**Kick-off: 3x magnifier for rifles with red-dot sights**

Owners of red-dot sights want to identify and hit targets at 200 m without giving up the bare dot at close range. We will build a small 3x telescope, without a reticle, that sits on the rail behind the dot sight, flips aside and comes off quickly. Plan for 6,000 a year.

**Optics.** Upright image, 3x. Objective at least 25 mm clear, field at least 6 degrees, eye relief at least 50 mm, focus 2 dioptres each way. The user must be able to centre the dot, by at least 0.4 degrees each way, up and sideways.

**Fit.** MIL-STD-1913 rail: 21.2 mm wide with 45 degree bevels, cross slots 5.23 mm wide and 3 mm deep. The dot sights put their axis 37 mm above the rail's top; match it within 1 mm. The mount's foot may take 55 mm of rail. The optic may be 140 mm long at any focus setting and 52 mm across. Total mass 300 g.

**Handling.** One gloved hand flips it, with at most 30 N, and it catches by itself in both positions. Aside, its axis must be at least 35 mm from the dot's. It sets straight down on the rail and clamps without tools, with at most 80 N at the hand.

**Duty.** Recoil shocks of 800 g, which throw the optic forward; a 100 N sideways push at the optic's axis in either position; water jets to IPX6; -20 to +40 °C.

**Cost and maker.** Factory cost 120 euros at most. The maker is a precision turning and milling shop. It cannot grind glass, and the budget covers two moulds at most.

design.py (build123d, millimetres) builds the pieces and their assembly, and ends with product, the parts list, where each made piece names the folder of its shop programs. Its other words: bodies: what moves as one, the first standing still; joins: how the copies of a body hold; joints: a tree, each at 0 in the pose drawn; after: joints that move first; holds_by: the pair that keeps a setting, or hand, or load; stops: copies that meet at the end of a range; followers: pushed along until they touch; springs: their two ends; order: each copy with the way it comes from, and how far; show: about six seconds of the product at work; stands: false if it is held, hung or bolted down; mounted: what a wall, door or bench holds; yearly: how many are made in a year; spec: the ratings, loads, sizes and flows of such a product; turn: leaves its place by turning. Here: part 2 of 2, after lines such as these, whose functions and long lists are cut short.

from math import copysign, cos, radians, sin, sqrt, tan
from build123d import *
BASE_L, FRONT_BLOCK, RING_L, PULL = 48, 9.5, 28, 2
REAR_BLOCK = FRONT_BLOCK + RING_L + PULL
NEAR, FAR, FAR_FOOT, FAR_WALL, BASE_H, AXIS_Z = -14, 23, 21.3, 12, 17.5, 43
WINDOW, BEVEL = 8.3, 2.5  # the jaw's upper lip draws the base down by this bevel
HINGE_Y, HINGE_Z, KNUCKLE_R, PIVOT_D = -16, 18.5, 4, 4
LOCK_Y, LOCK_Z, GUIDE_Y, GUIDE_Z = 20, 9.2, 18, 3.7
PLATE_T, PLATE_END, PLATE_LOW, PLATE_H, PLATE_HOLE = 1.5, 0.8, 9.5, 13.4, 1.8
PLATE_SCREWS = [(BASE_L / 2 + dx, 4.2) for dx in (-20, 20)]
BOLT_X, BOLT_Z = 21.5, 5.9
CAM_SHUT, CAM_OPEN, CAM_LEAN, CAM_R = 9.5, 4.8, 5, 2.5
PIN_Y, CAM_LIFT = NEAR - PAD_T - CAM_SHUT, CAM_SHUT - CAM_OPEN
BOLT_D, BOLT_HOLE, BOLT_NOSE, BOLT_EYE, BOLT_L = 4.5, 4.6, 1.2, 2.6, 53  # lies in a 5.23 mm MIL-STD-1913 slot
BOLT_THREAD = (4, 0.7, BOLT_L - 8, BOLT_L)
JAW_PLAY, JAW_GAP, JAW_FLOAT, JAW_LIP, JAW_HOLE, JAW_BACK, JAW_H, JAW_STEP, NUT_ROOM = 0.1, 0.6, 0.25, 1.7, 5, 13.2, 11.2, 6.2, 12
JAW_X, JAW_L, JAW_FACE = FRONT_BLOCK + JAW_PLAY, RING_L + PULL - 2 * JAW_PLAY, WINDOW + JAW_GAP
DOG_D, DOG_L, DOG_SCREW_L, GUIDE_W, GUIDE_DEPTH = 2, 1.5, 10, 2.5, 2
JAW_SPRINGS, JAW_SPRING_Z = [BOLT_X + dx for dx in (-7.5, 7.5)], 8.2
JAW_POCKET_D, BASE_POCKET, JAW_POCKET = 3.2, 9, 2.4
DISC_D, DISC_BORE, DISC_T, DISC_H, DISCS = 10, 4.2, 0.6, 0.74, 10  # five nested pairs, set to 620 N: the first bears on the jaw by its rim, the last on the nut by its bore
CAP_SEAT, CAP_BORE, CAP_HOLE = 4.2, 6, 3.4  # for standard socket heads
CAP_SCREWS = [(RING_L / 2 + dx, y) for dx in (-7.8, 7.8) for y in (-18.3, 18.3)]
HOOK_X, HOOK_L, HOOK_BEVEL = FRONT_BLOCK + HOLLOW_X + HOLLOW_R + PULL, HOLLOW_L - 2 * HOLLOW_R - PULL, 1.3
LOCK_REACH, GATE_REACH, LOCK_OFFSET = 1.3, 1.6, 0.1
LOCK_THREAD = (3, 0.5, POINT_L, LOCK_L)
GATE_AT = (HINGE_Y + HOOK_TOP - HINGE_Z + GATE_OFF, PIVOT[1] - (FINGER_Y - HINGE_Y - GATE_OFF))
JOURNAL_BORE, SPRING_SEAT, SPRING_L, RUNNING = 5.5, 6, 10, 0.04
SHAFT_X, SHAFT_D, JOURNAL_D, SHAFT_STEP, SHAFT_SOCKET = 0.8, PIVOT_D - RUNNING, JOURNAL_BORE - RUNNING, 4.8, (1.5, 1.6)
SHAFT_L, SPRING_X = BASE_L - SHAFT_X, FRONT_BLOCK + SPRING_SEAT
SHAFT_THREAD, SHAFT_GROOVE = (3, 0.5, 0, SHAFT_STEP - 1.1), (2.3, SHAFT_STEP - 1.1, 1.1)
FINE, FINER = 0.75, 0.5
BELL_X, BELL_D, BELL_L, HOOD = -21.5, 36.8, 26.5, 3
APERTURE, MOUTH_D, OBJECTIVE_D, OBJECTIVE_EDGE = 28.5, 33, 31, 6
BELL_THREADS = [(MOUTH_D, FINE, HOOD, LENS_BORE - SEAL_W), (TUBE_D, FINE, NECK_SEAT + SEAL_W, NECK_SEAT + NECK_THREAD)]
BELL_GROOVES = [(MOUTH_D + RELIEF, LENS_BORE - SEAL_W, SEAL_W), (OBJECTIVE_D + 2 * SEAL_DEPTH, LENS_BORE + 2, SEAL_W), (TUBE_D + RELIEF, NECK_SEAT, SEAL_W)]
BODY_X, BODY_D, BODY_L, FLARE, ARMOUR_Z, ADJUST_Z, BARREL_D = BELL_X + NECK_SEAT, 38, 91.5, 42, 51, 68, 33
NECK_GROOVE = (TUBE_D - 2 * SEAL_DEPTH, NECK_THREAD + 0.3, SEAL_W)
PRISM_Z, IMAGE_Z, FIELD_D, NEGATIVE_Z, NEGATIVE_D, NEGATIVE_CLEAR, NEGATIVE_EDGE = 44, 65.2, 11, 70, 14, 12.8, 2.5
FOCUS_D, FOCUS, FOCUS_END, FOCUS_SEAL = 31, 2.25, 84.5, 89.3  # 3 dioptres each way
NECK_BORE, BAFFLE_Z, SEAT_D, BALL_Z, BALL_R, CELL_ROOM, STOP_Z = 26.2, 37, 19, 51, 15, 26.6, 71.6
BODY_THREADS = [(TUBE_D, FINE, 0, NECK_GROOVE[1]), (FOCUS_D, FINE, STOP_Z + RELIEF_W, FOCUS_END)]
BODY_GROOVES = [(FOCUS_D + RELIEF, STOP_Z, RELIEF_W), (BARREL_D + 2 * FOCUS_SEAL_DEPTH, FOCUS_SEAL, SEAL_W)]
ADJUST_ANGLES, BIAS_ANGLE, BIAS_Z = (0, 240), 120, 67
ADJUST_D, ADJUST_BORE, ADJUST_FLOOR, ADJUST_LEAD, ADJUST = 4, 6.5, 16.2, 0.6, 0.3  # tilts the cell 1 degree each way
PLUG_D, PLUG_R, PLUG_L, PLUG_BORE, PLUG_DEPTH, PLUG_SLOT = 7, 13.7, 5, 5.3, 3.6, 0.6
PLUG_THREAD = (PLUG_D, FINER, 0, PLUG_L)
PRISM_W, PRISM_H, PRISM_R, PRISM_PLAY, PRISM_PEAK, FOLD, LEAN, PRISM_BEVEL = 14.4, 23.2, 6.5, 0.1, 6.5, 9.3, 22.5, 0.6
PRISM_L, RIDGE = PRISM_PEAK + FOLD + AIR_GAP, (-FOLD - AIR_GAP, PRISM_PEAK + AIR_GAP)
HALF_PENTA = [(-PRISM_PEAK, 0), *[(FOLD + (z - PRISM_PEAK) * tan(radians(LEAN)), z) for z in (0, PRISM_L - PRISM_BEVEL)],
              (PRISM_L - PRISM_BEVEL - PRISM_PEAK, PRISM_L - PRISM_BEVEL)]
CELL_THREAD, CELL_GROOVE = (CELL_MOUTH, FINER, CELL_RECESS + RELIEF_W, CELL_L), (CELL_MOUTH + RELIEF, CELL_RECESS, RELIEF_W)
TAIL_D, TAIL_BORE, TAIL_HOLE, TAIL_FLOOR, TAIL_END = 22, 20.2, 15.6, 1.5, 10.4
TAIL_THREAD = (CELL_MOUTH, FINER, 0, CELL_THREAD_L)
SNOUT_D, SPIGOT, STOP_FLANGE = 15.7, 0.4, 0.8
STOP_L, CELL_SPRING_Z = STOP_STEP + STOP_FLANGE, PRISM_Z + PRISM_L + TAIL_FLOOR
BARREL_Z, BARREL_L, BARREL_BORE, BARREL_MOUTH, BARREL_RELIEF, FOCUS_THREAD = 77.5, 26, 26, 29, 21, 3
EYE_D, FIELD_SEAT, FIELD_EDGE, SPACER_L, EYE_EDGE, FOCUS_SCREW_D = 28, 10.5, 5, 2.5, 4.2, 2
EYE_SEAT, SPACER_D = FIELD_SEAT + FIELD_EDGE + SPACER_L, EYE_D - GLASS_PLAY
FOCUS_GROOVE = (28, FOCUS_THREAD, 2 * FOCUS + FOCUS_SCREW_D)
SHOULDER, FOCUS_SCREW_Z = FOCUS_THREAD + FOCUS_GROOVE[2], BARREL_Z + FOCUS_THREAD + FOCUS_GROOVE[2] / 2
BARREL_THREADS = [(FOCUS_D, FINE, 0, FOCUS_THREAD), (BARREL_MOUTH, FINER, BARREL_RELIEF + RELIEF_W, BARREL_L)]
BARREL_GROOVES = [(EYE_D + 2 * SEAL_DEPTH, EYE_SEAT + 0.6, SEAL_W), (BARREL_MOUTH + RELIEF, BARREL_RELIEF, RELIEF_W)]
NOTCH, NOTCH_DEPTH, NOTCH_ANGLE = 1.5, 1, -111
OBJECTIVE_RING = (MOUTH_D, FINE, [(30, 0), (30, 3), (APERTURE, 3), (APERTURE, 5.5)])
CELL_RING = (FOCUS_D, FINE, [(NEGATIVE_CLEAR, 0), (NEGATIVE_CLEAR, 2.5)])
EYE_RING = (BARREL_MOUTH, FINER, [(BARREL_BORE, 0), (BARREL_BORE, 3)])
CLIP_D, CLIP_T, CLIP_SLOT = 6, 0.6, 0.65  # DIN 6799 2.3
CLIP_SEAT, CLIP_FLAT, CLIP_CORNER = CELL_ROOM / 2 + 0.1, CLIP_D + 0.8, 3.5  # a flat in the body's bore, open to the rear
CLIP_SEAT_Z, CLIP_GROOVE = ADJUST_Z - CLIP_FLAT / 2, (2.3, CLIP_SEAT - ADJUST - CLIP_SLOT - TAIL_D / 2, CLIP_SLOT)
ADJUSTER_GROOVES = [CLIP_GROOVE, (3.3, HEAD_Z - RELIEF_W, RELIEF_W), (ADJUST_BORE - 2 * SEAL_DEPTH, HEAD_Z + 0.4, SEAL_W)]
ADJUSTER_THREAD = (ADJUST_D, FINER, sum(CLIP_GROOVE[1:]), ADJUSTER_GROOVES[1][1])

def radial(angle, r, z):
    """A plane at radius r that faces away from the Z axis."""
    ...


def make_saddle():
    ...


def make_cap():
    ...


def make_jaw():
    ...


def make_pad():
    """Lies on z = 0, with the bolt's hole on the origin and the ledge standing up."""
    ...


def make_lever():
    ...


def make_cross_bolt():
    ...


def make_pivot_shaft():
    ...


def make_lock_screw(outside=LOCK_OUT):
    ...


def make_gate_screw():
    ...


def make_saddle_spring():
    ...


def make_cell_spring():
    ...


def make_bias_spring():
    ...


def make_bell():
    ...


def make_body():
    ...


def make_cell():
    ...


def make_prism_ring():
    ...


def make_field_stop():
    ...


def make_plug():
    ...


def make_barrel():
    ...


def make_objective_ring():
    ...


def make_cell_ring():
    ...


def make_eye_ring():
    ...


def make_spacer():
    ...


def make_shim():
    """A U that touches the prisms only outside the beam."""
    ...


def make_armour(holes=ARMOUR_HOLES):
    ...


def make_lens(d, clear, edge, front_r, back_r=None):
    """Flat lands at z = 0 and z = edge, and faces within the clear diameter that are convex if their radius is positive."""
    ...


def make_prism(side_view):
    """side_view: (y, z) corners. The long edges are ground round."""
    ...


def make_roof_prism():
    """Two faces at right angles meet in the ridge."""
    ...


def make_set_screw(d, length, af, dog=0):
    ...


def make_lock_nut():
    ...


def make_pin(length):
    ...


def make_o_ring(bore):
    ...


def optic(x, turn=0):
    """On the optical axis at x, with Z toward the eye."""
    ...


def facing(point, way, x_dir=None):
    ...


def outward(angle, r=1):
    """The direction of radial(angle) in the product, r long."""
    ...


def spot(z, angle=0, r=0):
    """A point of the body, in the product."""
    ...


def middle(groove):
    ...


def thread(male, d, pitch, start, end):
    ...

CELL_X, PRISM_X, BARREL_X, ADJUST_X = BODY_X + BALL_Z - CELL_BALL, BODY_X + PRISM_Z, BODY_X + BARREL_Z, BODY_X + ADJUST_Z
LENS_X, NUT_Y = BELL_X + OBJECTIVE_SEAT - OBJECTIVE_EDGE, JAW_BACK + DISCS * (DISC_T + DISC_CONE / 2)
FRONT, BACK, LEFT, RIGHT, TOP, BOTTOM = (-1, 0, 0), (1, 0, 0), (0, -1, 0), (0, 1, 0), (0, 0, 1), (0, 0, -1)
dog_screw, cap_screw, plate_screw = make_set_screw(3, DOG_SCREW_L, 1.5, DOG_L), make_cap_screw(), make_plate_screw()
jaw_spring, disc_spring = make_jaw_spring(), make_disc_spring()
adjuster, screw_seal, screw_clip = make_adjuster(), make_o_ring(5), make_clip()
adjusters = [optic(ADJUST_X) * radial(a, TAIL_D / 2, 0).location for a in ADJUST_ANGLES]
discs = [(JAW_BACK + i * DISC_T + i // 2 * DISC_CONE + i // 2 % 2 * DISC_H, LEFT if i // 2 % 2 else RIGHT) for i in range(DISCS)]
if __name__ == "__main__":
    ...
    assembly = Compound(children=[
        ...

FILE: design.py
        *[facing((x, NEAR - PLATE_T, z), LEFT) * plate_screw for x, z in PLATE_SCREWS],  # Plate screw
        facing((BOLT_X, NEAR, BOLT_Z), LEFT, BACK) * make_pad(),  # Thrust pad-1
        Pos(BOLT_X, PIN_Y, BOLT_Z) * make_lever(),  # Lever-1
        Pos(BOLT_X, PIN_Y, BOLT_Z - 3.6) * make_pin(8),  # Lever pin-1
        facing((BOLT_X, PIN_Y - BOLT_EYE, BOLT_Z), RIGHT, BACK) * make_cross_bolt(),  # Cross bolt-1

        Pos(JAW_X, 0, 0) * make_jaw(),  # Jaw-1

        *[facing((x, WINDOW - BASE_POCKET, JAW_SPRING_Z), RIGHT) * jaw_spring for x in JAW_SPRINGS],  # Jaw spring
        *[facing((BOLT_X, y, BOLT_Z), way) * disc_spring for y, way in discs],  # Disc spring
        facing((BOLT_X, NUT_Y, BOLT_Z), RIGHT, BACK) * make_lock_nut(),  # Lock nut-1
        facing((FRONT_BLOCK + DOG_L - DOG_SCREW_L, GUIDE_Y, GUIDE_Z), FRONT) * dog_screw,  # Guide screw-1
        facing((REAR_BLOCK - DOG_L + DOG_SCREW_L, GUIDE_Y, GUIDE_Z), BACK) * dog_screw,  # Guide screw-2

        facing((FRONT_BLOCK + LOCK_REACH, LOCK_Y, LOCK_Z), FRONT) * make_lock_screw(),  # Lock screw-1
        facing((HOOK_X + HOOK_L - GATE_REACH, GATE_AT[0], GATE_AT[1] + AXIS_Z), BACK) * make_gate_screw(),  # Gate screw-1
        facing((SHAFT_X, HINGE_Y, HINGE_Z), BACK, RIGHT) * make_pivot_shaft(),  # Pivot shaft-1
        facing((SPRING_X, HINGE_Y, HINGE_Z), BACK) * make_saddle_spring(),  # Saddle spring-1
        Pos(FRONT_BLOCK, 0, AXIS_Z) * make_saddle(),  # Saddle-1
        Pos(FRONT_BLOCK, 0, AXIS_Z) * make_cap(),  # Ring cap-1
        *[Pos(FRONT_BLOCK + x, y, AXIS_Z + CAP_SEAT) * cap_screw for x, y in CAP_SCREWS],  # Cap screw
        optic(BODY_X) * make_body(),  # Body-1
        optic(BODY_X + middle(NECK_GROOVE)) * make_o_ring(28.5),  # Bell seal-1
        optic(BELL_X) * make_bell(),  # Bell-1
        optic(BELL_X + middle(BELL_GROOVES[1])) * make_o_ring(30.5),  # Objective seal-1
        optic(LENS_X) * make_lens(OBJECTIVE_D, APERTURE, OBJECTIVE_EDGE, 61, 300),  # Objective-1
        optic(LENS_X - OBJECTIVE_RING[2][-1][1], NOTCH_ANGLE) * make_objective_ring(),  # Objective ring-1
        optic(CELL_X) * make_cell(),  # Prism cell-1
        optic(PRISM_X) * make_prism(HALF_PENTA),  # Front prism-1
        optic(PRISM_X + PRISM_PEAK) * Rot(45, 0, 0) * make_shim(),  # Prism shim-1
        optic(PRISM_X) * make_roof_prism(),  # Roof prism-1
        optic(PRISM_X + PRISM_L) * make_prism_ring(),  # Prism ring-1
        optic(BODY_X + CELL_SPRING_Z) * make_cell_spring(),  # Cell spring-1
        optic(BODY_X + IMAGE_Z) * make_field_stop(),  # Field stop-1
        optic(BODY_X + NEGATIVE_Z) * make_lens(NEGATIVE_D, NEGATIVE_CLEAR, NEGATIVE_EDGE, None, -28),  # Negative lens-1
        optic(BODY_X + NEGATIVE_Z + NEGATIVE_EDGE + CELL_RING[2][-1][1]) * Rot(180, 0, 0) * make_cell_ring(),  # Cell ring-1
        optic(BODY_X) * radial(BIAS_ANGLE, TAIL_D / 2, BIAS_Z).location * make_bias_spring(),  # Bias spring-1
        optic(BODY_X) * radial(BIAS_ANGLE, PLUG_R, BIAS_Z).location * make_plug(),  # Spring plug-1
        *[place * adjuster for place in adjusters],  # Alignment screw
        *[place * Pos(0, 0, middle(ADJUSTER_GROOVES[2])) * screw_seal for place in adjusters],  # Screw seal
        *[place * Pos(0, 0, sum(CLIP_GROOVE[1:]) - CLIP_T) * screw_clip for place in adjusters],  # Screw clip
        optic(BODY_X + ARMOUR_Z) * make_armour(),  # Armour-1
        optic(BODY_X + middle(BODY_GROOVES[1])) * make_o_ring(32.5),  # Focus seal-1
        optic(BODY_X) * radial(90, FOCUS_GROOVE[0] / 2 + 4.2, FOCUS_SCREW_Z).location * make_set_screw(FOCUS_SCREW_D, 4, 0.9),  # Focus stop-1
        optic(BARREL_X) * make_barrel(),  # Eyepiece barrel-1
        optic(BARREL_X + FIELD_SEAT) * make_lens(EYE_D, BARREL_BORE, FIELD_EDGE, 90, 42),  # Field lens-1
        optic(BARREL_X + FIELD_SEAT + FIELD_EDGE) * make_spacer(),  # Spacer-1
        optic(BARREL_X + middle(BARREL_GROOVES[0])) * make_o_ring(27.5),  # Eye seal-1
        optic(BARREL_X + EYE_SEAT) * make_lens(EYE_D, BARREL_BORE, EYE_EDGE, None, 30),  # Eye lens-1
        optic(BARREL_X + EYE_SEAT + EYE_EDGE + EYE_RING[2][-1][1]) * Rot(180, 0, 0) * make_eye_ring(),  # Eye ring-1
    ])

ALLOY, STRONG_ALLOY, STEEL = "aluminium 6061-T6", "aluminium 7075-T6", "alloy steel 42CrMo4"
ANODISED, BLACKENED = "black anodised", "blackened steel"


def made(folder, material=ALLOY, finish=ANODISED, **more):
    return {"folder": folder, "material": material, "finish": finish, **more}


def ring(folder, d, pitch, bore):
    return made(folder, threads=[thread(True, d, pitch, 0, bore[-1][1])])


def glass(name, finish="clear"):
    return {"bought": name, "material": "glass", "finish": finish}


def screw(name, **more):
    return {"bought": name, "finish": BLACKENED, **more}


def put(name, way, travel, **more):
    return {"put": name if isinstance(name, list) else [name], "from": way, "travel": travel, **more}


def cross_thread(d, angle, z, r, inner=CELL_ROOM / 2):
    """A fine thread in the body's wall, inward from radius r."""
    start, end = (list(radial(angle, at, z).origin) for at in (r, inner))
    return {"male": False, "d": d, "pitch": FINER, "from": start, "to": end}


FOCUS_TURN, ADJUST_TURN, LEVER_OPEN = 360 * FOCUS / FINE, 360 * ADJUST / FINER, CAM_LEAN - 90
ADJUSTERS = list(zip((1, 2), ("windage", "elevation"), ADJUST_ANGLES))

product = {
    "name": "3x magnifier on a flip-to-side quick-release mount",
    "yearly": 6000,
    "pieces": {
        "Base": made("base", STRONG_ALLOY),  # recoil puts about 240 MPa into the knuckles of base and saddle
        "Saddle": made("saddle", STRONG_ALLOY),
        "Ring cap": made("cap"),
        "Jaw": made("jaw"),
        "Side plate": made("side_plate", "aluminium 5052-H32"),
        "Thrust pad": made("pad", "case-hardening steel 16MnCr5", BLACKENED),
        "Lever": made("lever", STEEL, "#44464a phosphated"),
        "Cross bolt": made("cross_bolt", STEEL, BLACKENED, threads=[thread(True, *BOLT_THREAD)]),
        "Pivot shaft": made("pivot_shaft", STEEL, BLACKENED, threads=[thread(True, *SHAFT_THREAD)]),
        "Lock screw": made("lock_screw", STEEL, BLACKENED, threads=[thread(True, *LOCK_THREAD)]),
        "Gate screw": made("gate_screw", STEEL, BLACKENED, threads=[thread(True, *LOCK_THREAD)]),
        "Saddle spring": made("saddle_spring", "spring steel", BLACKENED),
        "Jaw spring": made("jaw_spring", "stainless steel 304", "stainless steel"),
        "Body": made("body", threads=[*[thread(i == 0, *t) for i, t in enumerate(BODY_THREADS)], cross_thread(PLUG_D, BIAS_ANGLE, BIAS_Z, BODY_D / 2),
                                      *[cross_thread(ADJUST_D, a, ADJUST_Z, ADJUST_FLOOR, CLIP_SEAT) for a in ADJUST_ANGLES]]),
        "Bell": made("bell", threads=[thread(False, *t) for t in BELL_THREADS]),
        "Prism cell": made("cell", threads=[thread(False, *CELL_THREAD)]),
        "Eyepiece barrel": made("barrel", threads=[thread(i == 0, *t) for i, t in enumerate(BARREL_THREADS)]),
        "Objective ring": ring("objective_ring", *OBJECTIVE_RING),
        "Cell ring": ring("cell_ring", *CELL_RING),
        "Prism ring": made("prism_ring", threads=[thread(True, *TAIL_THREAD)]),
        "Field stop": made("field_stop"),
        "Spring plug": made("plug", threads=[thread(True, *PLUG_THREAD)]),
        "Eye ring": ring("eye_ring", *EYE_RING),
        "Spacer": made("spacer"),
        "Alignment screw": made("adjuster", STEEL, BLACKENED, threads=[thread(True, *ADJUSTER_THREAD)]),
        "Prism shim": made("shim", "stainless steel 304", BLACKENED),
        "Cell spring": made("cell_spring", "spring steel", BLACKENED),
        "Bias spring": made("bias_spring", "spring steel", BLACKENED),
        "Armour": made("armour", "rubber EPDM", "black rubber"),
        "Objective": glass("coated achromatic doublet 31 mm, f 95", "#5a4464 clear"),
        "Negative lens": glass("coated plano-concave lens 14 mm, f -40"),
        "Field lens": glass("coated achromatic doublet 28 mm, f 49"),
        "Eye lens": glass("coated plano-convex lens 28 mm, f 53"),
        "Front prism": glass("BaK4 half-penta prism 13 mm, mirror coated"),
        "Roof prism": glass("BaK4 Schmidt roof prism 13 mm"),
        "Bell seal": {"bought": "ORING 28.5x1"},
        "Objective seal": {"bought": "ORING 30.5x1"},
        "Focus seal": {"bought": "ORING 32.5x1"},
        "Eye seal": {"bought": "ORING 27.5x1"},
        "Screw seal": {"bought": "ORING 5x1"},
        "Screw clip": screw("DIN6799 2.3"),
        "Cap screw": screw("ISO4762 M3x10"),
        "Plate screw": screw("ISO7045 M1.6x4"),
        "Focus stop": screw("ISO4026 M2x4"),
        "Guide screw": screw("dog point set screw ISO 4028 M3x10", material="steel", threads=[thread(True, 3, 0.5, 0, DOG_L - DOG_SCREW_L)]),
        "Lock nut": screw("ISO10511 M4"),
        "Disc spring": screw("disc spring 10x4.2x0.6, free height 0.85", material="spring steel"),
        "Lever pin": screw("hardened dowel pin ISO 8734 2x8", material="bearing steel 100Cr6"),
    },
    "bodies": {
        "base": ["Base-1"],
        "clamp": ["Cross bolt-1", "Lever pin-1", "Jaw-1", "Lock nut-1", *[f"Disc spring-{i + 1}" for i in range(DISCS)]],
        "lever": ["Lever-1"],
        "optic": ["Saddle-1", "Gate screw-1", "Ring cap-1", "Cap screw-1", "Cap screw-2", "Cap screw-3", "Cap screw-4", "Body-1", "Bell-1", "Bell seal-1",
                  "Objective seal-1", "Objective-1", "Objective ring-1", "Field stop-1", "Negative lens-1", "Cell ring-1", "Spring plug-1", "Armour-1",
                  "Cell spring-1", "Bias spring-1", "Focus seal-1", "Focus stop-1"],
        "cell": ["Prism cell-1", "Front prism-1", "Prism shim-1", "Roof prism-1", "Prism ring-1"],
        "windage screw": ["Alignment screw-1", "Screw seal-1", "Screw clip-1"],
        "elevation screw": ["Alignment screw-2", "Screw seal-2", "Screw clip-2"],
        "eyepiece": ["Eyepiece barrel-1", "Field lens-1", "Spacer-1", "Eye seal-1", "Eye lens-1", "Eye ring-1"],
    },
    "joins": [["Lever pin-1", "Cross bolt-1", "press"], ["Armour-1", "Body-1", "glue"],
              ["Front prism-1", "Prism cell-1", "glue"], ["Roof prism-1", "Prism cell-1", "glue"], ["Prism shim-1", "Front prism-1", "glue"],
              *[[name, "Base-1", "glue"] for name in ("Guide screw-1", "Guide screw-2", "Lock screw-1", "Pivot shaft-1", "Plate screw-1", "Plate screw-2")],
              *[[name, "Saddle-1", "glue"] for name in ("Gate screw-1", "Cap screw-1", "Cap screw-2", "Cap screw-3", "Cap screw-4")],
              *[[name, "Body-1", "glue"] for name in ("Bell-1", "Cell ring-1", "Spring plug-1", "Focus stop-1")],
              ["Prism ring-1", "Prism cell-1", "glue"], ["Objective ring-1", "Bell-1", "glue"], ["Eye ring-1", "Eyepiece barrel-1", "glue"]],
    "joints": [
        # the lock screw holds the optic in line, and the gate screw aside
        {"name": "flip", "type": "turn-slide", "on": "base", "moves": "optic", "at": [FRONT_BLOCK, HINGE_Y, HINGE_Z], "axis": BACK,
         "range": {"slide": [0, PULL], "turn": [0, 90]}, "after": {"flip.slide": PULL}, "holds_by": ["Lock screw-1", "Saddle-1"]},
        # bolt and jaw slide as one; on a rail the jaw stands still for the last 0.2 mm and the disc springs give
        {"name": "jaw", "type": "slide", "on": "base", "moves": "clamp", "at": [BOLT_X, 0, BOLT_Z], "axis": RIGHT, "range": [-JAW_FLOAT, CAM_LIFT + 0.1]},
        {"name": "lever", "type": "hinge", "on": "clamp", "moves": "lever", "at": [BOLT_X, PIN_Y, BOLT_Z], "axis": TOP, "range": [-165, 0],
         "holds_by": ["Lever-1", "Thrust pad-1"]},
        {"name": "focus", "type": "screw", "on": "optic", "moves": "eyepiece", "at": [BARREL_X, 0, AXIS_Z], "axis": BACK, "pitch": FINE,
         "range": [-FOCUS_TURN, FOCUS_TURN], "holds_by": ["Focus seal-1", "Eyepiece barrel-1"]},
        *[{"name": name, "type": "screw", "on": "optic", "moves": f"{name} screw", "at": spot(ADJUST_Z, a, ADJUST_FLOOR), "axis": outward(a, -1), "pitch": FINER,
           "range": [-ADJUST_TURN, ADJUST_TURN], "holds_by": [f"Screw seal-{i}", "Body-1"]} for i, name, a in ADJUSTERS],
        {"name": "cell", "type": "ball", "on": "optic", "moves": "cell", "at": spot(BALL_Z), "axis": BACK,
         "range": {"tilt": [-1.1, 1.1], "lean": [-1.9, 1.9], "turn": [-1, 1]}},
    ],
    "followers": [{"joint": "jaw", "between": ["Lever-1", "Thrust pad-1"], "toward": 1},
                  {"joint": "cell.tilt", "between": ["Prism ring-1", "Alignment screw-1"], "toward": -1},
                  {"joint": "cell.lean", "between": ["Prism ring-1", "Alignment screw-2"], "toward": 1}],
    "stops": [{"joint": joint, "at": at, "between": ["Saddle-1", "Base-1"]} for joint, ends in (("flip.slide", (0, PULL)), ("flip.turn", (0, 90))) for at in ends] + [
        *[{"joint": "focus", "at": a, "between": ["Eyepiece barrel-1", "Focus stop-1"]} for a in (-FOCUS_TURN, FOCUS_TURN)],
        *[{"joint": name, "at": at, "between": [f"{piece}-{i}", "Body-1"]}
          for i, name, _ in ADJUSTERS for at, piece in ((-ADJUST_TURN, "Screw clip"), (ADJUST_TURN, "Alignment screw"))]],
    "springs": [{"copy": "Saddle spring-1", "from": ["base", [SPRING_X + SPRING_L, HINGE_Y, HINGE_Z]], "to": ["optic", [SPRING_X, HINGE_Y, HINGE_Z]]},
                {"copy": "Cell spring-1", "from": ["optic", spot(STOP_Z - SPIGOT)], "to": ["cell", spot(CELL_SPRING_Z)]},
                {"copy": "Bias spring-1", "from": ["optic", spot(BIAS_Z, BIAS_ANGLE, PLUG_R + PLUG_DEPTH)], "to": ["cell", spot(BIAS_Z, BIAS_ANGLE, TAIL_D / 2)]},
                *[{"copy": f"Jaw spring-{i + 1}", "from": ["base", [x, WINDOW - BASE_POCKET, JAW_SPRING_Z]], "to": ["clamp", [x, JAW_FACE + JAW_POCKET, JAW_SPRING_Z]]}
                  for i, x in enumerate(JAW_SPRINGS)]],

    "order": [
        {"put": ["Base-1"]},
        put("Side plate-1", LEFT, 15), put(["Plate screw-1", "Plate screw-2"], LEFT, 10), put("Thrust pad-1", LEFT, 15),
        {"group": "cam", "steps": [{"put": ["Cross bolt-1"]}, put("Lever-1", LEFT, 20), put("Lever pin-1", TOP, 12)]},
        put("@cam", LEFT, 50),
        put(["Jaw spring-1", "Jaw spring-2"], RIGHT, 30), put("Jaw-1", RIGHT, 25),
        *[put(f"Disc spring-{i + 1}", RIGHT, 15) for i in range(DISCS)], put("Lock nut-1", RIGHT, 12),
        put("Guide screw-1", FRONT, 14), put("Guide screw-2", BACK, 14),
        {"group": "saddle", "steps": [{"put": ["Saddle-1"]}, put("Saddle spring-1", BACK, 26), put("Gate screw-1", BACK, 14)]},
        {"put": ["@saddle"], "path": [[GATE_REACH + 0.2, 0, 0], [0, 0, 25]]}, put("Pivot shaft-1", BACK, 52), put("Lock screw-1", FRONT, 14),
        {"group": "cell", "steps": [{"put": ["Prism cell-1"]}, put("Front prism-1", BACK, 22), put("Prism shim-1", BACK, 22), put("Roof prism-1", BACK, 22),
                                    put("Prism ring-1", BACK, 8)]},
        {"group": "eyepiece", "steps": [{"put": ["Eyepiece barrel-1"]}, put("Field lens-1", BACK, 22), put("Spacer-1", BACK, 16), put("Eye seal-1", BACK, 10),
                                        put("Eye lens-1", BACK, 12), put("Eye ring-1", BACK, 8)]},
        {"group": "bell", "steps": [{"put": ["Bell-1"]}, put("Objective seal-1", FRONT, 16), put("Objective-1", FRONT, 20), put("Objective ring-1", FRONT, 12)]},
        *[{"group": name, "steps": [{"put": [f"Alignment screw-{i}"]}, put(f"Screw seal-{i}", outward(a, -1), 10)]} for i, name, a in ADJUSTERS],
        # dry nitrogen goes in by the hole of the focus stop, which is sealed last
        {"group": "optic", "steps": [{"put": ["Body-1"]}, put("@cell", BACK, 55), put("Bias spring-1", outward(BIAS_ANGLE), 12),
                                     put("Spring plug-1", outward(BIAS_ANGLE), 8), put("Armour-1", BACK, 56),
                                     *[put(f"@{name}", outward(a), 16) for _, name, a in ADJUSTERS], put(["Screw clip-1", "Screw clip-2"], BACK, 30),
                                     put("Cell spring-1", BACK, 32), put("Field stop-1", BACK, 30), put("Negative lens-1", BACK, 24), put("Cell ring-1", BACK, 22),
                                     put("Focus seal-1", BACK, 6), put("@eyepiece", BACK, 20), put("Bell seal-1", FRONT, 10), put("@bell", FRONT, 14),
                                     put("Focus stop-1", BOTTOM, 10)]},
        put("@optic", TOP, 30), put("Ring cap-1", TOP, 25), put([f"Cap screw-{i + 1}" for i in range(4)], TOP, 16),
    ],

    "show": [{"move": {"lever": LEVER_OPEN}, "seconds": 0.8}, {"move": {"lever": 0}, "seconds": 0.8},
             {"move": {"focus": FOCUS_TURN / 2, "windage": ADJUST_TURN / 2}, "seconds": 0.8},
             {"move": {"flip.slide": PULL}, "seconds": 0.3}, {"move": {"flip.turn": 90}, "seconds": 1.1}, {"move": {"flip.slide": 0}, "seconds": 0.4},
             {"move": {"flip.slide": PULL}, "seconds": 0.4}, {"move": {"flip.turn": 0}, "seconds": 1.1}, {"move": {"flip.slide": 0}, "seconds": 0.3}],
    "stands": False,
    "mounted": ["Base-1"],
    "spec": {"size": [122, None, None], "grams": 330, "ip": 56,
             "loads": [{"joint": "lever", "newtons": 70}, {"joint": "flip.turn", "newtons": 100},
                       {"on": "Saddle-1", "newtons": 2000, "way": FRONT}]},  # 800 g of recoil
}
